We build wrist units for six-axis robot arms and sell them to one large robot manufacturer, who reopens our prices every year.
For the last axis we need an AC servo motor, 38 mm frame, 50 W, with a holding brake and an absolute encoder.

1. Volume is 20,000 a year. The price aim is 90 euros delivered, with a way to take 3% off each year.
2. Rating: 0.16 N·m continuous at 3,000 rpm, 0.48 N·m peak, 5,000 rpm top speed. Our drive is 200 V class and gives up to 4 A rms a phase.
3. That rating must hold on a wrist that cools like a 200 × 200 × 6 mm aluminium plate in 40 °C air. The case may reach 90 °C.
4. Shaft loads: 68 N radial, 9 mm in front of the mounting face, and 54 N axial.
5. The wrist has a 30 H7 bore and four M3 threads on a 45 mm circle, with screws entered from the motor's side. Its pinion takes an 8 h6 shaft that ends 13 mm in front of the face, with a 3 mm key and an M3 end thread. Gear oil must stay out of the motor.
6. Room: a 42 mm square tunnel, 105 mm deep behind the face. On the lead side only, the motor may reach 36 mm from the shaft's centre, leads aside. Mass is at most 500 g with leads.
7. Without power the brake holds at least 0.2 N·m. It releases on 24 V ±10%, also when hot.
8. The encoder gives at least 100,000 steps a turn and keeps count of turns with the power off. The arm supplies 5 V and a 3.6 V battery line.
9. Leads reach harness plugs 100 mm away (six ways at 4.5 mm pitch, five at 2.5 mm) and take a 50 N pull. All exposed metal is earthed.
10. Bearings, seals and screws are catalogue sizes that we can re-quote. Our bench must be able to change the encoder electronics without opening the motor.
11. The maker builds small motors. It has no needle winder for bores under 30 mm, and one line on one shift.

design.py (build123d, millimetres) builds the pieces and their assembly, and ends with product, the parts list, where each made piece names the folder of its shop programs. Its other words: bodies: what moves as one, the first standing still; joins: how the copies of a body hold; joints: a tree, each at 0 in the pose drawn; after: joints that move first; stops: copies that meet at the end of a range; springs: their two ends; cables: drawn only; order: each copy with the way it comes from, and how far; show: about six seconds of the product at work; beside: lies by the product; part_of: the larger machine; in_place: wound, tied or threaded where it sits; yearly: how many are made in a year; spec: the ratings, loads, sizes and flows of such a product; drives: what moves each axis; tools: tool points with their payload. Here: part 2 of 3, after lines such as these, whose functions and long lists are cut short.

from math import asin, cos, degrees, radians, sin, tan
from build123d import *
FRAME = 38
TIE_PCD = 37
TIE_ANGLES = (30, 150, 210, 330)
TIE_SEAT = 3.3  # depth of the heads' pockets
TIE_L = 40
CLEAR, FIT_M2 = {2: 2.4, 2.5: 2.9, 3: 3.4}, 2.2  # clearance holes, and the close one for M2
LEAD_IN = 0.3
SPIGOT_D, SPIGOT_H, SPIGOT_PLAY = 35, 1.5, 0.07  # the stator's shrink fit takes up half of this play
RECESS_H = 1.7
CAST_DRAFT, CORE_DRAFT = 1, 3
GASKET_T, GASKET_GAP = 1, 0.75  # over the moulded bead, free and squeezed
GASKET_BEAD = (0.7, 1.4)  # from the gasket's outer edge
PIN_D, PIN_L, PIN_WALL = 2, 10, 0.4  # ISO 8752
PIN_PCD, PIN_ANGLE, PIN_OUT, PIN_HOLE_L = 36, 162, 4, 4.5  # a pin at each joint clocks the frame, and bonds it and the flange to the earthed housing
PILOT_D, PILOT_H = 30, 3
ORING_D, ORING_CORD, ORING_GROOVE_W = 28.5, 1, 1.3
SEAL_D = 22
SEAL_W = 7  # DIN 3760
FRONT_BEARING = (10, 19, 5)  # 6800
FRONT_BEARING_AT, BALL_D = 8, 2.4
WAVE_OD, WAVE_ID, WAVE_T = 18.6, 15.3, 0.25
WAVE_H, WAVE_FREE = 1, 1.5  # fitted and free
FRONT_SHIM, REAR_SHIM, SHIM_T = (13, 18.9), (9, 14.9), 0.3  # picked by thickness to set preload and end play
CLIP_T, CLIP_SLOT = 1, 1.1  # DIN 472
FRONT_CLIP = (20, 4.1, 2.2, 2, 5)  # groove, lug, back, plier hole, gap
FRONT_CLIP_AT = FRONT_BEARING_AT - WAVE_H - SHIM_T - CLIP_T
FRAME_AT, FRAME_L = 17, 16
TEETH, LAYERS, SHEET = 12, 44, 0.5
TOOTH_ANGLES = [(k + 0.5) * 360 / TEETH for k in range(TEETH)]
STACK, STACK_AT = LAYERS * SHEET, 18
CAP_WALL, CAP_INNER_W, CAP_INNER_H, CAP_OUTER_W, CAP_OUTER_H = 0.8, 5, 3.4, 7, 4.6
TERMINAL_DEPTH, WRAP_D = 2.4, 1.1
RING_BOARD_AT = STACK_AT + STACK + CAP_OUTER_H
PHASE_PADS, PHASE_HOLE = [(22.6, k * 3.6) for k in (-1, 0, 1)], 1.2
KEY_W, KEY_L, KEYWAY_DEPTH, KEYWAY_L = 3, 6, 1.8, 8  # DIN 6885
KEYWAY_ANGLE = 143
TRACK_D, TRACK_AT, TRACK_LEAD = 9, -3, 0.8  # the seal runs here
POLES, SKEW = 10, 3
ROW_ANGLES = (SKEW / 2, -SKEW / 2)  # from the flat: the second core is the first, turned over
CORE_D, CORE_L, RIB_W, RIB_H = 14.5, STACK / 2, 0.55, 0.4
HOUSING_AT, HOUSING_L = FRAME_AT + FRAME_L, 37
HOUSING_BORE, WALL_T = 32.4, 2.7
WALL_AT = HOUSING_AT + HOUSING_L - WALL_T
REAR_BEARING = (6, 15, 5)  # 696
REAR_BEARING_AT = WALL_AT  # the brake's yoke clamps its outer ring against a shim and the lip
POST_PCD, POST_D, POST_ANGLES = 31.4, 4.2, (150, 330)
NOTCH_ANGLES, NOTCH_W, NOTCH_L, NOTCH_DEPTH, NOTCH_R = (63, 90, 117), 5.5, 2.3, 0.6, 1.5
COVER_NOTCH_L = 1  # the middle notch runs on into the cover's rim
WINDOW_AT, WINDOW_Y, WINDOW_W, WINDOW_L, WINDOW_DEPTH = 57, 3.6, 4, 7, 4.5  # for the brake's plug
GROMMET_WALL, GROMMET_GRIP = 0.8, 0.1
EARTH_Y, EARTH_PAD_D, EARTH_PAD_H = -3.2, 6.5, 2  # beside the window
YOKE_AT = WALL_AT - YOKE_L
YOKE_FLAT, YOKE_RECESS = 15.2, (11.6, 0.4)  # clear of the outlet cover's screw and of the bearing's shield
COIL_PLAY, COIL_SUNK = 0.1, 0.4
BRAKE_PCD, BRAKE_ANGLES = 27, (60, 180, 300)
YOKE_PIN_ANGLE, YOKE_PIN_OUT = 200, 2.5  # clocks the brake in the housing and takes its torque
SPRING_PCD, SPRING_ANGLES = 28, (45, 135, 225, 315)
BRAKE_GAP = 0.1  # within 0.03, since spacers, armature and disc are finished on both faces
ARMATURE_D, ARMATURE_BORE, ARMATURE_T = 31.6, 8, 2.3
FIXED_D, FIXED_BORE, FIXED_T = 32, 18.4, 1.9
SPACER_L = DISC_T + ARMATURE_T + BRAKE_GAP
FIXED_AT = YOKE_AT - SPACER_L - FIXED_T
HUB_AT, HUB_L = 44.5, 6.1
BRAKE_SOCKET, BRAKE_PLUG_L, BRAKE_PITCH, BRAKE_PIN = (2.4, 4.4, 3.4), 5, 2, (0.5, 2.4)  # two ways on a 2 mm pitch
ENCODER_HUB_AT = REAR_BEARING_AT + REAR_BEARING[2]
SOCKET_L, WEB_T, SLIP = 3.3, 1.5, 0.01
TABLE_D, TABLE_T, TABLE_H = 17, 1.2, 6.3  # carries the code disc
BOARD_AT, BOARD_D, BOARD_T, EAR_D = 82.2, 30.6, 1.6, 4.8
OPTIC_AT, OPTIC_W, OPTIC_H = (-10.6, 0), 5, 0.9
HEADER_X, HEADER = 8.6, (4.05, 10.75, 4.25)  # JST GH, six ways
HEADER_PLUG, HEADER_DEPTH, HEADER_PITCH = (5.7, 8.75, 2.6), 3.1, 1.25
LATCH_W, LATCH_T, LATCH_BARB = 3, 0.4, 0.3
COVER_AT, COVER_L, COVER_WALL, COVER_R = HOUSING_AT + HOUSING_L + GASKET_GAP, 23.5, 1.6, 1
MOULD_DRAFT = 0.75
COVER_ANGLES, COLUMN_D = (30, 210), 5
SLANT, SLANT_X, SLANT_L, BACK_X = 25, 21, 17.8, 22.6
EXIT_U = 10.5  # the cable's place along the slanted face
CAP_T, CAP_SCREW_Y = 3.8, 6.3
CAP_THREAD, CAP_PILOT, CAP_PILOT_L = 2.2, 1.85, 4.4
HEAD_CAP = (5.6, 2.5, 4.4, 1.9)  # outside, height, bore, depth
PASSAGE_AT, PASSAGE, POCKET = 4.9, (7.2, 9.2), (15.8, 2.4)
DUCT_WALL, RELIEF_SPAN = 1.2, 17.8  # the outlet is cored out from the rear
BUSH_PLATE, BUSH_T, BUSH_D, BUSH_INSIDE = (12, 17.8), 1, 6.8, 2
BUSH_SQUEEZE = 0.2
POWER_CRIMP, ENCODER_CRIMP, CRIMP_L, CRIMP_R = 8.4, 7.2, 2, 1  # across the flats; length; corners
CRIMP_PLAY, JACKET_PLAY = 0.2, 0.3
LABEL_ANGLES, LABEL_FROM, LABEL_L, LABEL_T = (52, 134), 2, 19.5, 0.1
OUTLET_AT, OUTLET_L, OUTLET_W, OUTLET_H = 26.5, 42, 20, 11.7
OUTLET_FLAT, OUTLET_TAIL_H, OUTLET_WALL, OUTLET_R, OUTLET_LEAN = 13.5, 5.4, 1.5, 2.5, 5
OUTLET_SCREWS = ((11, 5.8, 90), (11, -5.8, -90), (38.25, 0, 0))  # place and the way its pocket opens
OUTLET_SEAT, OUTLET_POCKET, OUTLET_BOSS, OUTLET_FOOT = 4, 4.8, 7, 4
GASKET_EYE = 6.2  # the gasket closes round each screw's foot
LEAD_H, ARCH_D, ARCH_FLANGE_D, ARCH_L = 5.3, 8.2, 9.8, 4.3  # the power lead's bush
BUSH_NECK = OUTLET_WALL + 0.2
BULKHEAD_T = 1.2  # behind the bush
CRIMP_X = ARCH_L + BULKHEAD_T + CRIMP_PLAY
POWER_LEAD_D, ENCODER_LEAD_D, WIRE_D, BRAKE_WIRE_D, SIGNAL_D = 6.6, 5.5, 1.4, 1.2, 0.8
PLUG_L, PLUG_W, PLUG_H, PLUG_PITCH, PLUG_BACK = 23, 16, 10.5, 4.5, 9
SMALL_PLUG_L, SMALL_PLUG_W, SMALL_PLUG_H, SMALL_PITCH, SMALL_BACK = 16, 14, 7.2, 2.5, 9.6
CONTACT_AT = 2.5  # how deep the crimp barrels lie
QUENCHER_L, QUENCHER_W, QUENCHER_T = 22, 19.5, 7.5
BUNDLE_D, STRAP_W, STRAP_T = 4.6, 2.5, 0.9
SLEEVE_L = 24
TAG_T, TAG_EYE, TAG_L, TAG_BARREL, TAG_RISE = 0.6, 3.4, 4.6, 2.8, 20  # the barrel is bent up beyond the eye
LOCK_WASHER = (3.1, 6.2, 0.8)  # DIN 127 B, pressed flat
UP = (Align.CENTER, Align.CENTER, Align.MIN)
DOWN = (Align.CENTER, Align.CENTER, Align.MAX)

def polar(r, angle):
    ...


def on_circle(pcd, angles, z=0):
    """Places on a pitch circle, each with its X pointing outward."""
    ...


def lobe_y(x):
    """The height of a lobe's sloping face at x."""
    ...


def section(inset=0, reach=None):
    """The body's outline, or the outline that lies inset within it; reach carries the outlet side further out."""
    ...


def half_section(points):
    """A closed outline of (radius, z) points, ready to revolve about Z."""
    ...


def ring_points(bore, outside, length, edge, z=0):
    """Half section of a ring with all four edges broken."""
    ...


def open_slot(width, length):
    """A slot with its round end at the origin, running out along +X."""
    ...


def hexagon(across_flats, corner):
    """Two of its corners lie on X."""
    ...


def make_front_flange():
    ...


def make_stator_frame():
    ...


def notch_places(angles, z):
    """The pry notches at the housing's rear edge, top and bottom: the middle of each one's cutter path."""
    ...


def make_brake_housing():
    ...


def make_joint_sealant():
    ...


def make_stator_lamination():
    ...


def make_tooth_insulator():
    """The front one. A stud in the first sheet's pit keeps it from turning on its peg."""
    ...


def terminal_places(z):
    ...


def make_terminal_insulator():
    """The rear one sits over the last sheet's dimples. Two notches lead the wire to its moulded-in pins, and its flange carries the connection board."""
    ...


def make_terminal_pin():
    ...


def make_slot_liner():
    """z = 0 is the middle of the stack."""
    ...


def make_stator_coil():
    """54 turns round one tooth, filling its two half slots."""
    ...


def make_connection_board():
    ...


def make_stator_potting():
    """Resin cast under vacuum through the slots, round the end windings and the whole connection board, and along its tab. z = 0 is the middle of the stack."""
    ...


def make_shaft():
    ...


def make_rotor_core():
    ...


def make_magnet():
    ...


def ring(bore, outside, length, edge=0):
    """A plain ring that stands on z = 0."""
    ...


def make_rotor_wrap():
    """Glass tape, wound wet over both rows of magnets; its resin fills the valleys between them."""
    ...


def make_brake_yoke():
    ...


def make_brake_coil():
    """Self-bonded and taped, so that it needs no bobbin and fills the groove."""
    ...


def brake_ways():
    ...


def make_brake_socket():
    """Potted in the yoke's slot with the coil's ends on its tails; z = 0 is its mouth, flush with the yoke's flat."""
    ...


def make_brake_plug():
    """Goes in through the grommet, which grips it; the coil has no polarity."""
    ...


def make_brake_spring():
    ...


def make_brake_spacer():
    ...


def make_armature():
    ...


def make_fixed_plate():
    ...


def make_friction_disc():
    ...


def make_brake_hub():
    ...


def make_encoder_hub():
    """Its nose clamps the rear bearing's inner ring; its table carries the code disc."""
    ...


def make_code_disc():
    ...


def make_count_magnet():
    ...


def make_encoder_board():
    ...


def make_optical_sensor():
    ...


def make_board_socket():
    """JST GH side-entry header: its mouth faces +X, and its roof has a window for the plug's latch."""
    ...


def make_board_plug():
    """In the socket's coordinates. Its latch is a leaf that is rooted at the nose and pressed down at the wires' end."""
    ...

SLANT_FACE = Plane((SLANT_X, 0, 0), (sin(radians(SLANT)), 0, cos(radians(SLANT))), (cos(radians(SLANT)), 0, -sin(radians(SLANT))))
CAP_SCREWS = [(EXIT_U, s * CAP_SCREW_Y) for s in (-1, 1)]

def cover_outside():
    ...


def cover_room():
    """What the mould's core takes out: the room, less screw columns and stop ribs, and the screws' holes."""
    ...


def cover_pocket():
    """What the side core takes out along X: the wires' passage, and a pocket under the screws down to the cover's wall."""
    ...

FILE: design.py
def cover_relief():
    """Cores the outlet out from the rear, on both sides of the passage, and leaves a plate for the cap's screws."""
    floor, duct = PASSAGE_AT + POCKET[1] + COVER_WALL, PASSAGE_AT + PASSAGE[1] + DUCT_WALL
    with BuildPart(mode=Mode.PRIVATE) as relief:
        with BuildSketch(Plane.XY.offset(floor) * Pos(FRAME / 2, 0)):
            RectangleRounded(FRAME / 2, RELIEF_SPAN, 0.6, align=(Align.MIN, Align.CENTER))
        extrude(amount=COVER_L - floor, taper=-MOULD_DRAFT)
        split(bisect_by=SLANT_FACE.offset(-CAP_PILOT_L), keep=Keep.BOTTOM)
        with BuildSketch(Plane.XY.offset(floor) * Pos(FRAME / 2, 0)):
            Rectangle(FRAME, PASSAGE[0] + 2 * DUCT_WALL)
        extrude(amount=duct - floor, taper=MOULD_DRAFT, mode=Mode.SUBTRACT)
    return relief.part


def cover_notches():
    with BuildPart(mode=Mode.PRIVATE) as notches:
        with BuildSketch(*notch_places([90], 0)):
            SlotOverall(NOTCH_W, 2 * NOTCH_R, rotation=90)
        extrude(amount=COVER_NOTCH_L, taper=CORE_DRAFT)
    return notches.part


def make_encoder_cover():
    with BuildPart() as cover:
        add(cover_outside())
        add([cover_room(), cover_pocket(), cover_relief(), cover_notches()], mode=Mode.SUBTRACT)
        with Locations(*[SLANT_FACE * Pos(u, v) for u, v in CAP_SCREWS]):
            Hole(CAP_PILOT / 2, CAP_PILOT_L + 0.5)
    return cover.part


def make_cover_gasket():
    """Its web fills the gap; only its bead is squeezed, which two screws can do."""
    with BuildPart() as gasket:
        for (outer, inner), eye, thickness in (((0, COVER_WALL), COLUMN_D, GASKET_GAP), (GASKET_BEAD, COLUMN_D - 0.6, GASKET_T)):
            with BuildSketch():
                add(section(outer))
                add(section(inner), mode=Mode.SUBTRACT)
                with Locations(*on_circle(TIE_PCD, COVER_ANGLES)):
                    Circle(eye / 2)
                    Circle(CLEAR[2.5] / 2, mode=Mode.SUBTRACT)
            extrude(amount=thickness)
    return gasket.part


def cap_outside():
    """The cap carries on the outlet's sloping sides; its front stands square to the shaft."""
    with BuildPart(mode=Mode.PRIVATE) as outside:
        for n, front, back in ((0, 0, SLANT_L), (CAP_T, CAP_T * tan(radians(SLANT)), SLANT_L - 0.2)):
            half = [lobe_y(p.X) - p.Z * tan(radians(MOULD_DRAFT)) for p in (SLANT_FACE.from_local_coords((u, 0, n)) for u in (front, back))]
            with BuildSketch(Plane.XY.offset(n)) as outline:
                Polygon((front, -half[0]), (back, -half[1]), (back, half[1]), (front, half[0]), align=None)
                fillet(outline.vertices(), 0.8)
        loft(ruled=True)
    return outside.part


def cap_hollow():
    """The recess that squeezes the bush, the crimp ring's pocket behind its ledge, and the holes for lead and screws."""
    with BuildPart(mode=Mode.PRIVATE) as hollow:
        with Locations((EXIT_U, 0)):
            Cone((ENCODER_LEAD_D + JACKET_PLAY) / 2 + CAP_T * tan(radians(CAST_DRAFT)), (ENCODER_LEAD_D + JACKET_PLAY) / 2, CAP_T, align=UP)
        with BuildSketch():
            with Locations((EXIT_U, 0)):
                RectangleRounded(BUSH_PLATE[0] + 0.4, BUSH_PLATE[1] + 0.4, 1.7)
        extrude(amount=BUSH_T - BUSH_SQUEEZE, taper=CORE_DRAFT)
        extrude(Location((EXIT_U, 0), 90) * hexagon(ENCODER_CRIMP + CRIMP_PLAY, CRIMP_R), BUSH_T - BUSH_SQUEEZE + CRIMP_L, taper=MOULD_DRAFT)
        with Locations(*CAP_SCREWS):
            Cone(2.5 / 2, 2.4 / 2, CAP_T, align=UP)
    return hollow.part


def make_encoder_cap():
    with BuildPart() as cap:
        add(cap_outside())
        add(cap_hollow(), mode=Mode.SUBTRACT)
    return cap.part


def make_head_cap():
    """Covers the head of a cap screw, which sits in plastic and so has no earth."""
    outside, high, bore, deep = HEAD_CAP
    lean = tan(radians(MOULD_DRAFT))
    with BuildPart() as cap:
        Cone(outside / 2, outside / 2 - high * lean, high, align=UP)
        Cone(bore / 2, bore / 2 - deep * lean, deep, align=UP, mode=Mode.SUBTRACT)
    return cap.part


def make_encoder_bush():
    """Its plate seals under the cap, and its sleeve is stretched over the jacket."""
    with BuildPart() as bush:
        with BuildSketch():
            RectangleRounded(*BUSH_PLATE, 1.5)
        extrude(amount=BUSH_T)
        Cone(BUSH_D / 2 - BUSH_SQUEEZE / 2, BUSH_D / 2, BUSH_INSIDE, align=DOWN)
        Hole(ENCODER_LEAD_D / 2 - BUSH_SQUEEZE)
        with Locations(*[(0, v) for _, v in CAP_SCREWS]):
            Hole(CLEAR[2] / 2)
    return bush.part


def outlet_shape(inset=0):
    """The power outlet cover's outside, or the room within it. X runs to the motor's rear, Z away from its flat."""
    lean, draft = tan(radians(OUTLET_LEAN)), tan(radians(CAST_DRAFT))
    high, tail, half = OUTLET_H - inset, OUTLET_TAIL_H - inset, OUTLET_W / 2 - inset
    with BuildPart(mode=Mode.PRIVATE) as shape:
        with BuildSketch(Plane.XZ) as side:
            Polygon((inset, 0), (OUTLET_L - inset, 0), (OUTLET_L - inset - tail * lean, tail), (OUTLET_FLAT, high), (inset + high * draft, high), align=None)
            fillet([v for v in side.vertices() if abs(v.X - OUTLET_FLAT) < 0.01], 15)
        extrude(amount=half, both=True)
        with BuildSketch(Plane.YZ):
            Polygon((-half, 0), (half, 0), (half - OUTLET_H * lean, OUTLET_H), (OUTLET_H * lean - half, OUTLET_H), align=None)
        extrude(amount=OUTLET_L, mode=Mode.INTERSECT)
        fillet([e for e in shape.edges() if abs(e.center().Y) > 1 and e.bounding_box().min.Z > 1], OUTLET_R - inset)
    return shape.part


def outlet_screw_places(z=0):
    return [Location((x, y, z), (0, 0, way)) for x, y, way in OUTLET_SCREWS]


def arch(width):
    """The power bush's outline on the plane across the lead."""
    with BuildSketch(mode=Mode.PRIVATE) as outline:
        with Locations(Location((0, LEAD_H), -90)):
            add(open_slot(width, LEAD_H))
    return outline.sketch


def doorway(width):
    """An arch that widens toward the cover's rim."""
    spread = LEAD_H * tan(radians(CAST_DRAFT))
    with BuildSketch(mode=Mode.PRIVATE) as outline:
        add(arch(width))
        Polygon((-width / 2 - spread, 0), (width / 2 + spread, 0), (width / 2, LEAD_H), (-width / 2, LEAD_H), align=None)
    return outline.sketch


def outlet_room():
    """What the mould's core takes out: the room, less the screw bosses and the crimp ring's bulkhead and cheeks, and the arches for bush and lead."""
    cheek = (POWER_CRIMP + CRIMP_PLAY) / 2 + LEAD_H * tan(radians(MOULD_DRAFT))
    with BuildPart(mode=Mode.PRIVATE) as room:
        add(outlet_shape(OUTLET_WALL))
        with BuildSketch(*outlet_screw_places()):
            add(open_slot(OUTLET_BOSS, OUTLET_BOSS))
        extrude(amount=OUTLET_H, taper=-MOULD_DRAFT, mode=Mode.SUBTRACT)
        with BuildSketch():
            with Locations((ARCH_L + CRIMP_PLAY / 2, 0)):
                Rectangle(BULKHEAD_T - CRIMP_PLAY / 2, OUTLET_W, align=(Align.MIN, Align.CENTER))
            with Locations(*[(CRIMP_X + CRIMP_L / 2, s * (cheek + BULKHEAD_T / 2)) for s in (-1, 1)]):
                Rectangle(2 * CRIMP_L, BULKHEAD_T)
        extrude(amount=OUTLET_H, taper=-MOULD_DRAFT, mode=Mode.SUBTRACT)
        extrude(Plane.YZ * doorway(ARCH_D), OUTLET_WALL + 0.5)
        extrude(Plane.YZ.offset(BUSH_NECK) * doorway(POWER_LEAD_D + JACKET_PLAY), CRIMP_X - BUSH_NECK)
    return room.part


def make_outlet_cover():
    with BuildPart() as cover:
        add(outlet_shape())
        add(outlet_room(), mode=Mode.SUBTRACT)
        with Locations(*outlet_screw_places()):
            Cylinder(OUTLET_FOOT / 2, GASKET_GAP, align=DOWN)  # feet that limit the gasket's squeeze
        with BuildSketch(*outlet_screw_places(OUTLET_SEAT)):
            add(open_slot(OUTLET_POCKET, OUTLET_BOSS))
        extrude(amount=OUTLET_H, taper=-MOULD_DRAFT, mode=Mode.SUBTRACT)
        with Locations(*outlet_screw_places(-GASKET_GAP)):
            Cone(CLEAR[2] / 2, CLEAR[2] / 2 - 0.05, OUTLET_SEAT + GASKET_GAP, align=UP, mode=Mode.SUBTRACT)
    return cover.part


def make_outlet_gasket():
    """Its web fills the gap; its bead runs under the cover's wall and the bush, and round each screw's foot."""
    outer, inner = GASKET_BEAD
    with BuildPart() as gasket:
        for edge, side, front, eye, thickness in ((0, OUTLET_WALL, CRIMP_X, GASKET_EYE, GASKET_GAP), (outer, inner, inner, GASKET_EYE - outer, GASKET_T)):
            with BuildSketch():
                with Locations((OUTLET_L / 2, 0)):
                    RectangleRounded(OUTLET_L - 2 * edge, OUTLET_W - 2 * edge, 0.5)
                with Locations((front, 0)):
                    RectangleRounded(OUTLET_L - side - front, OUTLET_W - 2 * side, 1, align=(Align.MIN, Align.CENTER), mode=Mode.SUBTRACT)
                with Locations(*outlet_screw_places()):
                    add(open_slot(eye, GASKET_EYE / 2))
                    Circle(OUTLET_FOOT / 2 + 0.1, mode=Mode.SUBTRACT)
            extrude(amount=thickness)
    return gasket.part


def make_power_bush():
    """Fills the cover's arch and is squeezed onto the lead by the cover's screws. Z runs along the lead."""
    with BuildPart() as bush:
        extrude(arch(ARCH_D + 2 * BUSH_SQUEEZE), BUSH_NECK)
        extrude(Plane.XY.offset(BUSH_NECK) * arch(ARCH_FLANGE_D + 2 * BUSH_SQUEEZE), ARCH_L - BUSH_NECK)
        with Locations((0, LEAD_H)):
            Hole(POWER_LEAD_D / 2)
    return bush.part


def make_wire_grommet():
    """Lines the brake housing's window right through to the bore. Y runs along the shaft; z = 0 is the housing's flat."""
    with BuildPart() as grommet:
        with BuildSketch():
            SlotOverall(WINDOW_L + GROMMET_GRIP, WINDOW_W + GROMMET_GRIP, rotation=90)
        extrude(amount=-WINDOW_DEPTH)
        with Locations(Location((-WINDOW_Y, 0, -FRAME / 2), (90, 0, 0))):
            Cylinder(HOUSING_BORE / 2, 2 * WINDOW_L, mode=Mode.SUBTRACT)
        with BuildSketch():
            SlotOverall(WINDOW_L + GROMMET_WALL, WINDOW_W + GROMMET_WALL, rotation=90)
        extrude(amount=GROMMET_WALL)
        with BuildSketch():
            SlotOverall(WINDOW_L - 2 * GROMMET_WALL - GROMMET_GRIP, WINDOW_W - 2 * GROMMET_WALL - GROMMET_GRIP, rotation=90)
        extrude(amount=WINDOW_DEPTH, both=True, mode=Mode.SUBTRACT)
    return grommet.part


def make_rating_label():
    r = [FRAME / 2 - z * tan(radians(MOULD_DRAFT)) for z in (LABEL_FROM, LABEL_FROM + LABEL_L)]
    with BuildPart() as label:
        revolve(half_section([(r[0], 0), (r[0] + LABEL_T, 0), (r[1] + LABEL_T, LABEL_L), (r[1], LABEL_L)]), Axis.Z, LABEL_ANGLES[1] - LABEL_ANGLES[0])
    return label.part


# ---------------------------------------------------------------- standard parts

def cap_screw(d, length, head_d, head_h, key, dome=0):
    """ISO 4762 socket screw; with a dome, ISO 7380."""
    with BuildPart() as screw:
        Cylinder(head_d / 2, head_h, align=UP)
        fillet(screw.edges().sort_by(Axis.Z)[-1], dome or d / 10)
        Cylinder(d / 2, length, align=DOWN)
        chamfer(screw.edges().sort_by(Axis.Z)[0], 0.12 * d)
        with BuildSketch(Plane.XY.offset(head_h)):
            RegularPolygon(key / 2, 6, major_radius=False)
        extrude(amount=-0.55 * head_h, mode=Mode.SUBTRACT)
    return screw.part


def make_tie_screw():
    return cap_screw(3, TIE_L, 5.5, 3, 2.5)


def make_hub_screw():
    return cap_screw(3, 8, 5.5, 3, 2.5)


def make_cover_screw():
    return cap_screw(2.5, 30, 4.5, 2.5, 2)


def make_small_screw():
    return cap_screw(2, 8, 3.8, 2, 1.5)


def make_board_screw():
    return cap_screw(2, 6, 3.8, 2, 1.5)


def make_earth_screw():
    return cap_screw(3, 6, 5.7, 1.65, 2, dome=1.4)


def make_plate_screw():
    with BuildPart() as screw:
        revolve(half_section([(0, 0), (2.24, 0), (1, -1.24), (1, -9.8), (0.8, -10), (0, -10)]), Axis.Z)
        with BuildSketch():
            RegularPolygon(1.3 / 2, 6, major_radius=False)
        extrude(amount=-0.9, mode=Mode.SUBTRACT)
    return screw.part


def make_cap_screw():
    """Thread-forming screw for plastics, with a flat end."""
    r = CAP_THREAD / 2
    with BuildPart() as screw:
        revolve(half_section([(0, 1.8), (2.1, 1.8), (2.1, 0), (r, 0), (r, -7.7), (r - LEAD_IN, -8), (0, -8)]), Axis.Z)
        fillet(screw.edges().filter_by(GeomType.CIRCLE).sort_by(Axis.Z)[-1], 0.7)
        with BuildSketch(Plane.XY.offset(1.8)):
            Rectangle(2.2, 0.5)
            Rectangle(0.5, 2.2)
        extrude(amount=-1, mode=Mode.SUBTRACT)
    return screw.part


def inner_ring(bore, outside, width, land):
    """A ball bearing's inner ring with its raceway."""
    with BuildPart() as inner:
        revolve(half_section(ring_points(bore, land, width, 0.2)), Axis.Z)
        with Locations((0, 0, width / 2)):
            Torus((bore + outside) / 4, BALL_D / 2 + 0.01, mode=Mode.SUBTRACT)
    return inner.part


def outer_ring(bore, outside, width, land, balls):
    """A ball bearing's outer ring with its two shields and its balls."""
    pitch = (bore + outside) / 4
    with BuildPart() as outer:
        revolve(half_section(ring_points(land + 0.5, outside, width, LEAD_IN)), Axis.Z)
        with Locations((0, 0, width / 2)):
            Cylinder(pitch + BALL_D / 3, width - 1.6, mode=Mode.SUBTRACT)
            with PolarLocations(pitch, balls):
                Sphere(BALL_D / 2)
    return outer.part


def make_front_inner_ring():
    return inner_ring(*FRONT_BEARING, 12.9)


def make_front_outer_ring():
    return outer_ring(*FRONT_BEARING, 12.9, 10)


def make_rear_inner_ring():
    return inner_ring(*REAR_BEARING, 8.4)


def make_rear_outer_ring():
    return outer_ring(*REAR_BEARING, 8.4, 7)


def circlip(groove, lug, back, hole, gap):
    """DIN 472, sprung into its groove."""
    outer = groove / 2
    reach, across = outer - lug + hole, gap / 2 + hole
    turn = asin(across / reach)
    with BuildPart() as clip:
        with BuildSketch() as flat:
            Circle(outer + back)
            with Locations((0, -0.2 * back)):
                Circle(outer - 0.8 * back, mode=Mode.SUBTRACT)
            with Locations(Location((0, 0), degrees(turn))):
                with Locations((-gap / 4, -outer)):
                    Rectangle(2 * hole + gap / 2, 2 * lug)
            mirror(about=Plane.YZ)
            Circle(outer, mode=Mode.INTERSECT)
            Rectangle(gap, 2 * outer, align=(Align.CENTER, Align.MAX), mode=Mode.SUBTRACT)
            fillet(flat.vertices(), 0.2 * back)
            with Locations(*[(s * across, -reach * cos(turn)) for s in (-1, 1)]):
                Circle(hole / 2, mode=Mode.SUBTRACT)
        extrude(amount=CLIP_T)
    return clip.part


def make_front_circlip():
    return circlip(*FRONT_CLIP)


def make_front_shim():
    return ring(*FRONT_SHIM, SHIM_T)


def make_rear_shim():
    """Picked so that the brake's yoke clamps the outer ring as it seats on the wall."""
    return ring(*REAR_SHIM, SHIM_T)


def make_lock_washer():
    with BuildPart() as washer:
        add(ring(*LOCK_WASHER))
        Box(LOCK_WASHER[1], 0.3, LOCK_WASHER[2], align=(Align.MIN, Align.CENTER, Align.MIN), mode=Mode.SUBTRACT)
    return washer.part


def make_spring_pin():
    """ISO 8752, as it sits in its hole."""
    with BuildPart() as pin:
        Cylinder(PIN_D / 2, PIN_L, align=UP)
        chamfer(pin.edges().filter_by(GeomType.CIRCLE), PIN_WALL / 2)
        Hole(PIN_D / 2 - PIN_WALL)
        Box(PIN_D, 0.24, PIN_L, align=(Align.MIN, Align.CENTER, Align.MIN), mode=Mode.SUBTRACT)
    return pin.part


def crimp_ring(across_flats, jacket):
    """Two of its corners lie on Y."""
    with BuildPart() as crimp:
        extrude(Rot(0, 0, 90) * hexagon(across_flats, CRIMP_R), CRIMP_L)
        Hole(jacket / 2 - BUSH_SQUEEZE)
    return crimp.part


def make_power_crimp_ring():
    return crimp_ring(POWER_CRIMP, POWER_LEAD_D)


def make_encoder_crimp_ring():
    return crimp_ring(ENCODER_CRIMP, ENCODER_LEAD_D)


def make_wave_washer():
    wave = (WAVE_FREE - WAVE_T) / 2
    rims = [Edge.make_spline([(*polar(d / 2, a), wave + wave * cos(radians(3 * a))) for a in range(0, 360, 10)], periodic=True) for d in (WAVE_ID, WAVE_OD)]
    with BuildPart() as washer:
        extrude(Face.make_surface_from_curves(*rims), amount=WAVE_T, dir=(0, 0, 1))
    return washer.part


def make_shaft_seal():
    """Its open side, with the garter spring, faces the gearbox at z = 0."""
    r, rim, w = TRACK_D / 2, SEAL_D / 2, SEAL_W
    with BuildPart() as seal:
        revolve(half_section([(rim - 0.2, 0), (rim, 0.2), (rim, w - 0.4), (rim - 0.4, w), (r + 0.9, w), (r + 0.8, w - 1.2), (r, 1.2), (r, 1), (r + 0.6, 0.3), (r + 1.5, 0.3), (r + 1.6, 0.7),
                              (r + 1.3, 1), (r + 1.3, 1.8), (r + 1.8, w - 1.2), (rim - 1.4, w - 1.2), (rim - 1.2, 0)]), Axis.Z)
        with Locations((0, 0, 1.4)):
            Torus(r + 1.6, 0.5)
    return seal.part


def make_o_ring():
    with BuildPart() as o_ring:
        Torus((ORING_D + ORING_CORD) / 2, ORING_CORD / 2)
    return o_ring.part


def make_key():
    with BuildPart() as key:
        Box(KEY_L, KEY_W, KEY_W, align=UP)
        chamfer(key.edges().filter_by(Axis.X), 0.2)
    return key.part


# The earth tag's bent end: X runs along its barrel
TAG_END = Location((TAG_EYE, 0, 0), (0, -TAG_RISE, 0))


def make_earth_tag():
    with BuildPart() as tag:
        with BuildSketch():
            Circle(5.5 / 2)
            Rectangle(TAG_EYE, TAG_BARREL - 0.6, align=(Align.MIN, Align.CENTER))
            Circle(3.2 / 2, mode=Mode.SUBTRACT)
        extrude(amount=TAG_T)
        with Locations(TAG_END):
            Box(TAG_L, TAG_BARREL - 0.6, TAG_T, align=(Align.MIN, Align.CENTER, Align.MIN))
        with Locations(TAG_END * Location((TAG_L, 0, TAG_BARREL / 2 + 0.05), (0, 90, 0))):
            Cylinder(TAG_BARREL / 2, 3.6, align=DOWN)
    return tag.part


# ---------------------------------------------------------------- plugs and fittings; X runs from the wires to the mating face

POWER_WAYS = [(column * PLUG_PITCH, row * PLUG_PITCH / 2) for row in (-1, 1) for column in (-1, 0, 1)]
SIGNAL_WAYS = [(way * SMALL_PITCH, 0) for way in range(-2, 3)]


def make_power_plug():
    half = PLUG_W / 2
    with BuildPart() as plug:
        with BuildSketch(Plane.YZ):
            RectangleRounded(PLUG_W - 1.8, PLUG_H, 0.6)
        extrude(amount=PLUG_BACK)
        with BuildSketch(Plane.YZ.offset(PLUG_BACK)):
            RectangleRounded(PLUG_W, PLUG_H, 0.6)
        extrude(amount=PLUG_L - PLUG_BACK)
        with BuildSketch():  # a springy wing on each side, with the catch that holds it in a panel
            Polygon((12, half), (15.5, half), (10.6, half + 4.2), (9.6, half + 4.2), (9.6, half + 2.8), (6.6, half + 2.8), (6.6, half + 3.8), (-1, half + 3.8), (-1, half + 1.6), (9.6, half + 1.6),
                    align=None)
            mirror(about=Plane.XZ)
        extrude(amount=2.9, both=True)
        with Locations((2.8, 0, PLUG_H / 2), (11.5, -2, PLUG_H / 2)):
            Cylinder(1.8 / 2, 0.15, align=DOWN, mode=Mode.SUBTRACT)  # ejector marks
        with BuildSketch(Plane.YZ.offset(PLUG_L)):
            RectangleRounded(PLUG_W - 1.8, PLUG_H - 1.8, 0.4)
            with Locations((PLUG_PITCH / 2, PLUG_H / 2 - 1)):
                Rectangle(1, 2, mode=Mode.SUBTRACT)  # key
        extrude(amount=-10, mode=Mode.SUBTRACT)
        with BuildSketch(Plane.YZ):
            with Locations(*POWER_WAYS):
                Rectangle(3.5, 3.5)
        extrude(amount=CONTACT_AT, mode=Mode.SUBTRACT)
        with BuildSketch(Plane.YZ):
            with Locations(*POWER_WAYS):
                Circle(2.4 / 2)
        extrude(amount=PLUG_L, mode=Mode.SUBTRACT)
    return plug.part


def contact(barrel_d, barrel_l, pin_d, pin_l):
    with BuildPart() as pin:
        with BuildSketch(Plane.YZ):
            Circle(barrel_d / 2)
        extrude(amount=barrel_l)
        with BuildSketch(Plane.YZ):
            Circle(pin_d / 2)
        extrude(amount=barrel_l + pin_l)
        chamfer(pin.edges().sort_by(Axis.X)[-1], pin_d / 4)
    return pin.part


def make_power_contact():
    return contact(2.4, 10.5, 1.4, 7.5)


def make_signal_plug():
    with BuildPart() as plug:
        with BuildSketch(Plane.YZ):
            RectangleRounded(SMALL_PLUG_W - 0.6, SMALL_PLUG_H - 2.4, 0.3)
        extrude(amount=SMALL_BACK)
        with BuildSketch(Plane.YZ.offset(SMALL_BACK)):
            RectangleRounded(SMALL_PLUG_W, SMALL_PLUG_H, 0.4)
        extrude(amount=SMALL_PLUG_L - SMALL_BACK)
        with BuildSketch(Plane.XZ):  # rocking latch on one broad side
            top = SMALL_PLUG_H / 2
            Polygon((10.5, top), (13, top), (13, top + 1), (17, top + 1), (17, top + 0.2), (18.5, top + 1.2), (18.5, top + 2.2), (5, top + 3), (5, top + 1.6), (10.5, top + 1.2), align=None)
        extrude(amount=3.2, both=True)
        with BuildSketch(Plane.YZ.offset(SMALL_PLUG_L)):
            Rectangle(SMALL_PLUG_W - 1.4, SMALL_PLUG_H - 2.4)
        extrude(amount=-4.5, mode=Mode.SUBTRACT)
        with BuildSketch(Plane.YZ):
            with Locations(*SIGNAL_WAYS):
                Circle(1.6 / 2)
        extrude(amount=SMALL_PLUG_L, mode=Mode.SUBTRACT)
    return plug.part


def make_signal_contact():
    return contact(1.6, 9, 0.7, 3.8)


def make_spark_quencher():
    with BuildPart() as quencher:
        with BuildSketch(Plane.YZ):
            SlotOverall(QUENCHER_W, QUENCHER_T)
        extrude(amount=QUENCHER_L / 2, both=True)
        fillet(quencher.faces().sort_by(Axis.X)[0].edges(), 0.5)
        with BuildSketch(Plane.YZ.offset(-QUENCHER_L / 2)):
            SlotOverall(QUENCHER_W - 2, QUENCHER_T - 2)
        extrude(amount=1, mode=Mode.SUBTRACT)
    return quencher.part


def make_cable_tie():
    r = BUNDLE_D / 2
    with BuildPart() as tie:
        with BuildSketch(Plane.YZ):
            Circle(r + STRAP_T)
            Circle(r, mode=Mode.SUBTRACT)
        extrude(amount=STRAP_W / 2, both=True)
        with Locations((0, -r - 1.8, 0)):
            Box(4.4, 3.4, 4.4)
            Box(STRAP_W + 0.4, 1.2, 4.4, mode=Mode.SUBTRACT)
    return tie.part


def make_shrink_sleeve():
    """Covers the jacket's end and the bulge where the shield is tied off. Z runs along the lead."""
    r = ENCODER_LEAD_D / 2
    with BuildPart() as sleeve:
        with BuildSketch(Plane.XZ):
            with BuildLine():
                Spline((r + 0.4, 0), (r + 0.5, 4), (r + 1.3, 7.5), (r + 0.1, 11.5), tangents=((0, 1), (0, 1)))
                Polyline((r + 0.1, 11.5), (r, SLEEVE_L), (r - 0.5, SLEEVE_L), (r - 0.5, 10), (r, 8), (r, 0), (r + 0.4, 0))
            make_face()
        revolve(axis=Axis.Z)
    return sleeve.part


# ---------------------------------------------------------------- places

MOTOR = Location(Plane((0, 0, FRAME / 2), (-1, 0, 0), (0, 1, 0)))
FLIP = Rot(180, 0, 0)


def at(station, angle=0):
    return MOTOR * Location((0, 0, station), (0, 0, angle))


def on_flat(station, out):
    """On the outlet side: X to the rear, Z away from the motor."""
    return MOTOR * Location(Plane((FRAME / 2 + out, 0, station), (0, 0, 1), (1, 0, 0)))


def lying(x, y, z, heading, roll=0, dip=0):
    return Location((x, y, z), (0, 0, heading)) * Rot(0, dip, 0) * Rot(roll, 0, 0)


OUTLET = on_flat(OUTLET_AT, GASKET_GAP)
CAP = at(COVER_AT) * Location(SLANT_FACE)
EARTH = at(WINDOW_AT) * Pos(0, EARTH_Y) * Location(Plane((FRAME / 2 + EARTH_PAD_H, 0, 0), (0, 0, -1), (1, 0, 0)))
WINDOW = at(WINDOW_AT) * Pos(FRAME / 2, WINDOW_Y) * Location(Plane.YZ)
BRAKE_PLUG = WINDOW * Pos(0, 0, YOKE_FLAT - FRAME / 2)
BOARD_PLUG = at(BOARD_AT + BOARD_T) * Pos(HEADER_X, 0) * Rot(0, 0, 180)
POWER_PLUG = lying(45.2, -36, 6.65, 21, 0, 3.5)
SIGNAL_PLUG = lying(-66, -42.4, 7.72, -58.5, 112)
QUENCHER = lying(-2.9, -44.2, 10.36, 37, 42, 15)
TIE = lying(16, -30, BUNDLE_D / 2 + STRAP_T, -14)
SLEEVE = Location(Plane((-64.6, 23, 6.3), z_dir=(-0.35, -0.94, -0.04)))

if __name__ == "__main__":
    lamination, front_insulator, rear_insulator, terminal_pin, liner, coil = (make_stator_lamination(), make_tooth_insulator(), make_terminal_insulator(), make_terminal_pin(), make_slot_liner(),
                                                                              make_stator_coil())
    tie_screw, small_screw, plate_screw, board_screw, cover_screw, tapping_screw = make_tie_screw(), make_small_screw(), make_plate_screw(), make_board_screw(), make_cover_screw(), make_cap_screw()
    core, magnet, spring, spacer, power_contact, signal_contact = make_rotor_core(), make_magnet(), make_brake_spring(), make_brake_spacer(), make_power_contact(), make_signal_contact()
    sealant, spring_pin, head_cap = make_joint_sealant(), make_spring_pin(), make_head_cap()
    assembly = Compound(children=[
        at(0) * make_front_flange(),  # Front flange-1
        at(FRAME_AT) * make_stator_frame(),  # Stator frame-1
        at(HOUSING_AT) * make_brake_housing(),  # Brake housing-1
        *[at(station) * sealant for station in (FRAME_AT - RECESS_H, HOUSING_AT + SPIGOT_H)],  # Joint sealant
        *[MOTOR * place * FLIP * tie_screw for place in on_circle(TIE_PCD, TIE_ANGLES, TIE_SEAT)],  # Tie screw
        *[at(station, PIN_ANGLE) * Pos(PIN_PCD / 2, 0) * spring_pin for station in (FRAME_AT - PIN_OUT, HOUSING_AT + PIN_OUT - PIN_L)],  # Spring pin
        *[at(STACK_AT + layer * SHEET, a) * lamination for a in TOOTH_ANGLES for layer in range(LAYERS)],  # Stator lamination
        *[at(STACK_AT, a) * FLIP * front_insulator for a in TOOTH_ANGLES],  # Tooth insulator
        *[at(STACK_AT + STACK, a) * rear_insulator for a in TOOTH_ANGLES],  # Terminal insulator
        *[at(STACK_AT + STACK, a) * place * terminal_pin for a in TOOTH_ANGLES for place in terminal_places(CAP_INNER_H - TERMINAL_DEPTH)],  # Terminal pin
        *[at(STACK_AT + STACK / 2, a) * side * liner for a in TOOTH_ANGLES for side in (Location(), FLIP)],  # Slot liner
        *[at(STACK_AT + STACK / 2, a) * coil for a in TOOTH_ANGLES],  # Stator coil
        at(STACK_AT + STACK / 2) * make_stator_potting(),  # Stator potting-1
        at(RING_BOARD_AT) * make_connection_board(),  # Connection board-1
        at(0, KEYWAY_ANGLE) * make_shaft(),  # Shaft-1
        *[place * core for place in (at(STACK_AT, KEYWAY_ANGLE), at(STACK_AT + STACK, KEYWAY_ANGLE) * FLIP)],  # Rotor core
        *[at(STACK_AT + row * CORE_L, KEYWAY_ANGLE + angle + k * 360 / POLES) * magnet for row, angle in enumerate(ROW_ANGLES) for k in range(POLES)],  # Magnet
        at(STACK_AT, KEYWAY_ANGLE) * make_rotor_wrap(),  # Rotor wrap-1
        at(FRONT_BEARING_AT) * make_front_inner_ring(),  # Front inner ring-1
        at(FRONT_BEARING_AT) * make_front_outer_ring(),  # Front outer ring-1
        at(FRONT_BEARING_AT - (WAVE_H + WAVE_FREE) / 2) * make_wave_washer(),  # Wave washer-1
        at(FRONT_CLIP_AT + CLIP_T) * make_front_shim(),  # Front shim-1
        at(FRONT_CLIP_AT) * make_front_circlip(),  # Front circlip-1

        at(-PILOT_H) * make_shaft_seal(),  # Shaft seal-1
        at(REAR_BEARING_AT) * make_rear_inner_ring(),  # Rear inner ring-1
        at(REAR_BEARING_AT) * make_rear_outer_ring(),  # Rear outer ring-1
        at(ENCODER_HUB_AT) * make_rear_shim(),  # Rear shim-1
        at(YOKE_AT) * make_brake_yoke(),  # Brake yoke-1
        at(WALL_AT + YOKE_PIN_OUT - PIN_L, YOKE_PIN_ANGLE) * Pos(BRAKE_PCD / 2, 0) * Rot(0, 0, 90) * spring_pin,  # Spring pin-3
        at(YOKE_AT + COIL_SUNK) * make_brake_coil(),  # Brake coil-1
        BRAKE_PLUG * make_brake_socket(),  # Brake socket-1
        BRAKE_PLUG * make_brake_plug(),  # Brake plug-1
        *[MOTOR * place * spring for place in on_circle(SPRING_PCD, SPRING_ANGLES, YOKE_AT - BRAKE_GAP)],  # Brake spring
        *[MOTOR * place * spacer for place in on_circle(BRAKE_PCD, BRAKE_ANGLES, YOKE_AT - SPACER_L)],  # Brake spacer
        at(YOKE_AT - BRAKE_GAP - ARMATURE_T) * make_armature(),  # Armature-1
        at(YOKE_AT - SPACER_L, KEYWAY_ANGLE) * make_friction_disc(),  # Friction disc-1
        at(FIXED_AT + FIXED_T) * FLIP * make_fixed_plate(),  # Fixed plate-1
        *[MOTOR * place * FLIP * plate_screw for place in on_circle(BRAKE_PCD, BRAKE_ANGLES, FIXED_AT)],  # Plate screw
        *[MOTOR * place * small_screw for place in on_circle(BRAKE_PCD, BRAKE_ANGLES, WALL_AT + WALL_T)],  # Small screw
        at(HUB_AT, KEYWAY_ANGLE) * make_brake_hub(),  # Brake hub-1
        at(ENCODER_HUB_AT) * make_encoder_hub(),  # Encoder hub-1
        at(ENCODER_HUB_AT + TABLE_H) * make_code_disc(),  # Code disc-1
        at(ENCODER_HUB_AT + SOCKET_L + WEB_T) * make_count_magnet(),  # Count magnet-1
        at(ENCODER_HUB_AT + SOCKET_L + WEB_T) * make_hub_screw(),  # Hub screw-1
        at(BOARD_AT) * make_encoder_board(),  # Encoder board-1
        at(BOARD_AT) * Pos(*OPTIC_AT) * make_optical_sensor(),  # Optical sensor-1
        BOARD_PLUG * make_board_socket(),  # Board socket-1
        BOARD_PLUG * make_board_plug(),  # Board plug-1
        *[MOTOR * place * board_screw for place in on_circle(POST_PCD, POST_ANGLES, BOARD_AT + BOARD_T)],  # Board screw
        at(COVER_AT - GASKET_GAP) * make_cover_gasket(),  # Cover gasket-1
        at(COVER_AT) * make_encoder_cover(),  # Encoder cover-1
        *[MOTOR * place * cover_screw for place in on_circle(TIE_PCD, COVER_ANGLES, COVER_AT + COVER_L)],  # Cover screw
        at(COVER_AT + LABEL_FROM, LABEL_ANGLES[0]) * make_rating_label(),  # Rating label-1
        CAP * Pos(EXIT_U, 0, BUSH_T - BUSH_SQUEEZE) * make_encoder_crimp_ring(),  # Encoder crimp ring-1
        CAP * Pos(EXIT_U, 0) * make_encoder_bush(),  # Encoder bush-1
        CAP * make_encoder_cap(),  # Encoder cap-1
        *[CAP * Pos(u, v, CAP_T) * tapping_screw for u, v in CAP_SCREWS],  # Cap screw
        *[CAP * Pos(u, v, CAP_T) * head_cap for u, v in CAP_SCREWS],  # Head cap
        WINDOW * make_wire_grommet(),  # Wire grommet-1
        EARTH * make_earth_tag(),  # Earth tag-1
        EARTH * Pos(0, 0, TAG_T) * make_lock_washer(),  # Lock washer-1
        EARTH * Pos(0, 0, TAG_T + LOCK_WASHER[2]) * make_earth_screw(),  # Earth screw-1
        on_flat(OUTLET_AT, 0) * make_outlet_gasket(),  # Outlet gasket-1
        OUTLET * Location(Plane.YZ) * make_power_bush(),  # Power bush-1
        OUTLET * Location(Plane.YZ) * Pos(0, LEAD_H, CRIMP_X) * make_power_crimp_ring(),  # Power crimp ring-1
        OUTLET * make_outlet_cover(),  # Outlet cover-1
        *[OUTLET * place * small_screw for place in outlet_screw_places(OUTLET_SEAT)],  # Small screw
        POWER_PLUG * make_power_plug(),  # Power plug-1
        *[POWER_PLUG * Pos(CONTACT_AT, *way) * power_contact for way in POWER_WAYS],  # Power contact
        SIGNAL_PLUG * make_signal_plug(),  # Signal plug-1
        *[SIGNAL_PLUG * Pos(CONTACT_AT, *way) * signal_contact for way in SIGNAL_WAYS],  # Signal contact
        QUENCHER * make_spark_quencher(),  # Spark quencher-1
        TIE * make_cable_tie(),  # Cable tie-1
        SLEEVE * make_shrink_sleeve(),  # Shrink sleeve-1
        lying(71.5, 20.8, ORING_CORD / 2, 0) * make_o_ring(),  # O-ring-1
        lying(78.2, 24.2, 0, 57) * make_key(),  # Key-1
    ])


# ---------------------------------------------------------------- product

FRONT, REAR, OUTWARD, ABOVE = [0, -1, 0], [0, 1, 0], [-1, 0, 0], [0, 0, 1]


def copies(piece, count, first=1):
    return [f"{piece}-{first + k}" for k in range(count)]


def spot(place, *local):
    """A point of that place, in the product's frame."""
    return [round(v, 3) for v in (place * Pos(*local)).position]


def way(place, *local):
    """A direction of that place, in the product's frame."""
    return [round(v, 4) for v in ((place * Pos(*local)).position - place.position).normalized()]


def route(*points):
    """Each point is a place with its direction, or a bare place, which the route passes in line with its neighbours."""
    spots = [Vector(p[0] if len(p) == 2 else p) for p in points]
    return [(spots[k], Vector(p[1]) if len(p) == 2 else (spots[k + 1] - spots[k - 1]).normalized()) for k, p in enumerate(points)]


def cable(d, finish, *points):
    return {"d": d, "finish": finish, "through": [["housing", list(p), list(w)] for p, w in route(*points)]}


def within(jacket, left, up):
    """A wire's route along its jacket, to the left of the middle and above it."""
    sides = [Vector(ABOVE).cross(w).normalized() for _, w in jacket]
    return [(p + side * left + w.cross(side) * up, w) for (p, w), side in zip(jacket, sides)]


def through(place, point, direction=(1, 0, 0)):
    return spot(place, *point), way(place, *direction)


def put(names, side, travel):
    return {"put": [names] if isinstance(names, str) else names, "from": side, "travel": travel}


def stack(tooth):
    return copies("Stator lamination", LAYERS, tooth * LAYERS + 1)


def made(folder, material, finish, **more):
    return {"folder": folder, "material": material, "finish": finish, **more}


def bought(name, material, finish, grams, **more):
    return {"bought": name, "material": material, "finish": finish, "grams": grams, **more}


def bearing(size):
    return {"bought": f"ball bearing {size} ZZ C3", "material": "steel", "finish": "bright steel"}


def screw(name):
    return {"bought": name, "finish": "blackened steel"}


SHELL, METAL = "#e6e6dd plastic", "#dedfd7 aluminium"
LEAD_X = FRAME / 2 + GASKET_GAP + LEAD_H
LEAD_IN_COVER = CRIMP_X + CRIMP_L
LEAD_START = at(OUTLET_AT + LEAD_IN_COVER) * Pos(LEAD_X, 0)
LEAD_END = lying(-1, -26.3, POWER_LEAD_D / 2, -4)
EXIT = CAP * Pos(EXIT_U, 0)
BACK_Z = (0, 0, -1)
# The jackets, from within their covers to their ends
POWER_JACKET = route(through(LEAD_START, (0, 0, 0), BACK_Z), through(LEAD_START, (0, 0, -LEAD_IN_COVER), BACK_Z), (-28.2, 12.5, 17), (-31.9, 3, 13), (-33, -6.5, 8.8),
                     (-30.4, -16.5, 5.5), (-23, -24.8, 3.8), (-12.5, -27, POWER_LEAD_D / 2), through(LEAD_END, (0, 0, 0)))
ENCODER_JACKET = route(through(EXIT, (0, 0, -BUSH_INSIDE), (0, 0, 1)), through(EXIT, (0, 0, CAP_T), (0, 0, 1)), (-39, 69.5, 17.8), (-47.2, 56.5, 14.5), (-54.5, 43.5, 11),
                       through(SLEEVE, (0, 0, 0), (0, 0, 1)), through(SLEEVE, (0, 0, 8), (0, 0, 1)))
# Each wire of the power lead: colour, diameter, and its place in the jacket and in the tie
POWER_WIRES = [("red plastic", WIRE_D, (-1.5, -0.7)), ("white plastic", WIRE_D, (0, -0.7)), ("black plastic", WIRE_D, (1.5, -0.7)),
               ("green plastic", WIRE_D, (-1.3, 0.8)), ("yellow plastic", BRAKE_WIRE_D, (0.1, 0.7)), ("black plastic", BRAKE_WIRE_D, (1.4, 0.7))]
BOSSES_AT = OUTLET_AT + OUTLET_SCREWS[0][0] + 0.3  # where the wires have closed up between the outlet cover's screw bosses
WIRE_STARTS = [
    # phases: straight out of the tab's eyes, toward the front
    *[[through(at(RING_BOARD_AT), (*pad, 0), BACK_Z), through(at(BOSSES_AT), (pad[0] + 1, y, 0), (0.28, -0.03 * y, -1))] for (_, _, (y, _)), pad in zip(POWER_WIRES, PHASE_PADS)],
    # earth: over the tab in a bow, so that it is the last wire to come taut
    [through(EARTH * TAG_END, (TAG_L, 0, TAG_BARREL / 2)), through(at(RING_BOARD_AT - 2.5), (LEAD_X + 2.7, EARTH_Y / 2, 0), (0, 0.1, -1))],
    # brake: out of the plug and over the tab
    *[[through(BRAKE_PLUG, (*pin, BRAKE_PLUG_L), (0, 0, 1)), through(at(WINDOW_AT - 4.2 + 0.5 * pin[1]), (LEAD_X + 0.5 * pin[1] - 0.2, WINDOW_Y + 0.6 * pin[1], 0), (0.15, 0.1 * pin[1], -1)),
       through(at(BOSSES_AT + 1), (LEAD_X + x, y, 0), BACK_Z)] for (_, _, (y, x)), pin in zip(POWER_WIRES[-2:], brake_ways())],
]
SIGNAL_COLOURS = ["black plastic", "grey plastic", "white plastic", "grey plastic", "white plastic"]
LOOP_R = 2.5


def service_loop(way_number):
    """An encoder wire from the board plug, back over the header and down to the jacket; the loop lets the cover be drawn off."""
    x, y, z = HEADER[0] / 2 - HEADER_DEPTH + HEADER_PLUG[0], (way_number - 2.5) * HEADER_PITCH, LATCH_T + HEADER_PLUG[2] / 2
    return [through(BOARD_PLUG, (x, y, z)), through(BOARD_PLUG, (x + 4, y, z)), through(BOARD_PLUG, (x + 4 + LOOP_R, y, z + LOOP_R), (0, 0, 1)),
            through(BOARD_PLUG, (x + 4, y, z + 2 * LOOP_R), (-1, 0, 0)), through(BOARD_PLUG, (0, y, z + 2 * LOOP_R), (-1, 0, 0)),
            through(EXIT, (0, 0.7 * y, -9), (0, 0, 1)), through(EXIT, ((-1) ** way_number * 0.4, 0.4 * y, -BUSH_INSIDE), (0, 0, 1))]


# Supply rails, all from the robot's controller, which also holds the fuses, the drive with its overload model, the battery and the stop circuit:
#   U, V, W   200 V class inverter, 1.1 A rated, 3.3 A peak: power plug 1-3 (7 A), red, white and black 0.5 mm2, the connection board's tab, 12 coils in star
#   PE        power plug 4, green 0.5 mm2, earth tag screwed to the brake housing; spring pins carry it on to frame and flange, and the shrink fit to the core
#   brake     24 V, 0.31 A from the brake relay: power plug 5-6, yellow and black 0.25 mm2, brake plug and socket, brake coil; the quencher lies across 5-6
#   encoder   5 V, 0.1 A: signal plug 1-2; RS-485 pair on 3-4; 3.6 V battery, 30 uA, on 5; all through the board plug to the encoder board
#   shield    its drain wire takes the board plug's sixth way, and a board screw earths it on the brake housing
# The controller's stop button drops the inverter and the brake relay; the springs then hold the shaft.
cables = [
    cable(POWER_LEAD_D, "black rubber", *POWER_JACKET),
    cable(ENCODER_LEAD_D, "black rubber", *ENCODER_JACKET),
    # the power lead's six wires, from their starts through the jacket and the tie to the plug
    *[cable(d, colour, *start, *[through(LEAD_START, (x, y, z), BACK_Z) for z in (0, -LEAD_IN_COVER)], *within(POWER_JACKET[2:], y, x),
            through(TIE, (0, y, x)), through(POWER_PLUG, (CONTACT_AT, *pin))) for (colour, d, (y, x)), start, pin in zip(POWER_WIRES, WIRE_STARTS, POWER_WAYS)],
    *[cable(1.1, "black plastic", through(QUENCHER, (QUENCHER_L / 2, s * 7, 0), (1, -s * 0.5, -0.1)), through(TIE, (0, s * 0.3, s * 1.8))) for s in (-1, 1)],
    *[cable(1.1, "black plastic", through(TIE, (0, s * 0.3, s * 1.8)), through(POWER_PLUG, (CONTACT_AT, POWER_WAYS[k][0], POWER_WAYS[k][1] + 0.6))) for s, k in ((-1, 4), (1, 5))],
    # the encoder's five wires, from the board plug through the jacket and the shrink sleeve to the signal plug
    *[cable(SIGNAL_D, colour, *service_loop(k),
            *within(ENCODER_JACKET[1:-1], *polar(1, 72 * k)), *[through(SLEEVE, (*polar(1, 72 * k), z), (0, 0, 1)) for z in (8, SLEEVE_L)], (-73 + 0.5 * k, -20, 4 + k),
            through(SIGNAL_PLUG, (0, *SIGNAL_WAYS[k])), through(SIGNAL_PLUG, (CONTACT_AT, *SIGNAL_WAYS[k]))) for k, colour in enumerate(SIGNAL_COLOURS)],
    # the shield's drain wire, sleeved
    cable(SIGNAL_D, "green plastic", *service_loop(len(SIGNAL_COLOURS))),
    # the brake coil's two ends, potted in the yoke's slot
    *[cable(0.3, "copper", *[through(BRAKE_PLUG, (*pin, -depth), (0, 0, 1)) for depth in (BRAKE_SOCKET[2] + 0.7, BRAKE_SOCKET[2])]) for pin in brake_ways()],
]

product = {
    "name": "Wrist-axis AC servo motor, 38 mm frame, 50 W, with brake and absolute encoder",
    "yearly": 20000,
    "part_of": "six-axis robot arm",
    "pieces": {
        "Front flange": made("front_flange", "aluminium A380", METAL),
        "Stator frame": made("stator_frame", "aluminium 6063-T6", METAL),
        "Brake housing": made("brake_housing", "aluminium A380", METAL),
        "Stator lamination": made("stator_lamination", "electrical steel M400-50A", "grey steel"),
        "Tooth insulator": made("tooth_insulator", "PBT-GF30 V0", "white plastic"),
        "Terminal insulator": made("terminal_insulator", "PBT-GF30 V0", "white plastic"),
        "Connection board": made("connection_board", "FR4", "green"),
        "Shaft": made("shaft", "steel C45", "bright steel"),
        "Rotor core": made("rotor_core", "sintered steel", "grey steel"),
        "Brake yoke": made("brake_yoke", "sintered steel", "blackened steel"),
        "Brake spring": made("brake_spring", "spring steel", "bright steel"),
        "Brake spacer": made("brake_spacer", "free-cutting steel 11SMnPb30", "bright steel"),
        "Armature": made("armature", "steel DC01", "blackened steel"),
        "Fixed plate": made("fixed_plate", "steel DC01", "blackened steel"),
        "Friction disc": made("friction_disc", "bakelite", "brown plastic"),
        "Brake hub": made("brake_hub", "sintered steel", "grey steel"),
        "Encoder hub": made("encoder_hub", "stainless steel 303", "bright steel"),
        "Encoder board": made("encoder_board", "FR4", "green"),
        "Encoder cover": made("encoder_cover", "PBT-GF30 V0", SHELL),
        "Encoder cap": made("encoder_cap", "PBT-GF30 V0", SHELL),
        "Head cap": made("head_cap", "PBT-GF30 V0", SHELL),
        "Outlet cover": made("outlet_cover", "PBT-GF30 V0", SHELL),
        "Cover gasket": made("cover_gasket", "rubber NBR", "grey rubber"),
        "Outlet gasket": made("outlet_gasket", "rubber NBR", "grey rubber"),
        "Encoder bush": made("encoder_bush", "rubber NBR", "black rubber"),
        "Power bush": made("power_bush", "rubber NBR", "black rubber"),
        "Wire grommet": made("wire_grommet", "rubber NBR", "black rubber"),
        "Stator coil": bought("enamelled copper wire 0.28 grade 2, class F, winding of 54 turns, 0.94 ohm", "copper", "copper", 1.85),
        "Terminal pin": bought("pointed terminal pin 0.5 x 5, tinned bronze", "bronze, tinned", "tinned", 0.009),
        "Slot liner": bought("aramid and polyester slot laminate 0.15, class F, cut from the roll", "paper", "#e8dcc0 plastic", 0.04),
        "Stator potting": bought("epoxy potting resin, class F", "epoxy", "clear", 4),
        "Brake coil": bought("self-bonding copper wire 0.14, class F, taped winding of 1100 turns, 77 ohm, 24 V 7.5 W", "copper", "copper", 9.5),
        "Brake socket": bought("socket strip, 2 ways, 2 mm pitch, 3 A, 125 C", "PA6", "black plastic", 0.07),
        "Brake plug": bought("pin plug with crimp pins, 2 ways, 2 mm pitch, 3 A, 125 C", "PA6", "black plastic", 0.1),
        "Magnet": bought("NdFeB arc magnet N48SH, 11 x 4.7 x 2, nickel plated", "neodymium", "nickel", 0.66),
        "Rotor wrap": bought("glass banding tape 0.15, epoxy impregnated", "glass fibre", "clear", 0.9),
        "Front inner ring": bearing("6800"),
        "Front outer ring": bearing("6800"),
        "Rear inner ring": bearing("696"),
        "Rear outer ring": bearing("696"),
        "Wave washer": bought("wave spring washer for bearing 626, 18.6 x 15.3 x 0.25, 1.5 high, 22 N at 1", "spring steel", "bright steel", 0.17, flexible=True),
        "Front shim": bought("shim ring 13 x 19 x 0.3, steel, DIN 988", "steel", "bright steel", 0.35),
        "Rear shim": bought("shim ring 9 x 15 x 0.3, steel, DIN 988", "steel", "bright steel", 0.26),
        "Joint sealant": bought("silicone liquid gasket, oil resistant", "silicone", "grey rubber", 0.02),
        "Front circlip": bought("bore circlip DIN 472 19 x 1, groove 20 x 1.1", "spring steel", "blackened spring steel", 0.83),
        "Spring pin": bought("slotted spring pin ISO 8752 2 x 10, heavy duty, 2.82 kN", "spring steel", "oiled spring steel", 0.146, flexible=True),
        "Shaft seal": bought("rotary shaft seal DIN 3760 9 x 22 x 7, rubber covered, FKM", "rubber FKM", "black rubber", 4),
        "Code disc": bought("reflective glass code disc 26 x 11.6 x 1, absolute track", "glass", "chrome", 1.1),
        "Count magnet": bought("ring magnet 9 x 6 x 3, magnetised across, neodymium", "neodymium", "nickel", 0.8),
        "Optical sensor": bought("reflective absolute encoder chip iC-PZ2656, QFN32, used at 17 bit", "epoxy", "black plastic", 0.07),
        "Board socket": bought("JST GH header SM06B-GHS-TB, 6 ways, 105 C", "PA6", "white plastic", 0.2),
        "Board plug": bought("JST GH plug GHR-06V-S with crimp contacts, keyed and latching, 105 C", "PBT", "white plastic", 0.15),
        "Rating label": bought("self-adhesive polyester label 27 x 19.5, blank", "PET", "white plastic", 0.06),
        "Earth tag": bought("bare ring terminal 0.5 mm2, M3, angled", "copper, tinned", "tinned", 0.3),
        "Lock washer": bought("spring lock washer M3, DIN 127 B, 3.1 x 6.2 x 0.8", "spring steel", "zinc steel", 0.13),
        "Power crimp ring": bought("hexagon crimp ring for a 6.6 mm jacket, 8.4 across flats, 2 long", "copper, tinned", "tinned", 0.54),
        "Encoder crimp ring": bought("hexagon crimp ring for a 5.5 mm jacket, 7.2 across flats, 2 long", "copper, tinned", "tinned", 0.43),
        "Power plug": bought("wire-to-wire connector, 6 ways, 4.5 pitch, 300 V 7 A, with crimp pins", "PA6", "black plastic", 3.2),
        "Power contact": bought("wire-to-wire connector, 6 ways, 4.5 pitch, 300 V 7 A, with crimp pins", "brass, tinned", "tinned", 0.3),
        "Signal plug": bought("wire-to-wire connector, 5 ways, 2.5 pitch, 3 A, latching, with crimp pins", "PA6", "black plastic", 1.1),
        "Signal contact": bought("wire-to-wire connector, 5 ways, 2.5 pitch, 3 A, latching, with crimp pins", "brass, tinned", "tinned", 0.1),
        "Spark quencher": bought("spark quencher 0.1 uF + 120 ohm, 250 V, with two leads", "PBT", "#1d4a66 plastic", 4.5),
        "Cable tie": bought("cable tie 2.5 x 100, nylon, 80 N", "pa66", "black plastic", 0.2, flexible=True),
        "Shrink sleeve": bought("heat-shrink sleeve 9/4.5, polyolefin", "rubber", "black rubber", 0.4),
        "O-ring": {"bought": "ORING 28.5x1", "finish": "black rubber"},
        "Key": bought("square-ended parallel key DIN6885 B 3 x 3 x 6, steel C45", "steel C45", "bright steel", 0.42),
        "Tie screw": screw("ISO4762 M3x40"),
        "Hub screw": screw("ISO4762 M3x8"),
        "Cover screw": screw("ISO4762 M2.5x30"),
        "Small screw": screw("ISO4762 M2x8"),
        "Board screw": screw("ISO4762 M2x6"),
        "Plate screw": screw("ISO10642 M2x10"),
        "Cap screw": bought("thread-forming pan head screw for plastics 2.2 x 8, flat end", "steel", "blackened steel", 0.35,
                            threads=[{"male": True, "d": CAP_THREAD, "pitch": -0.98, "from": [0, 0, 0], "to": [0, 0, -8]}]),
        "Earth screw": {"bought": "ISO7380 M3x6", "finish": "zinc steel"},
    },
    "bodies": {
        "housing": ["Brake housing-1"],
        "rotor": ["Shaft-1", *copies("Rotor core", 2), *copies("Magnet", 2 * POLES), "Rotor wrap-1", "Front inner ring-1", "Rear inner ring-1", "Brake hub-1", "Friction disc-1",
                  "Encoder hub-1", "Code disc-1", "Count magnet-1", "Hub screw-1"],
        "armature": ["Armature-1"],
    },
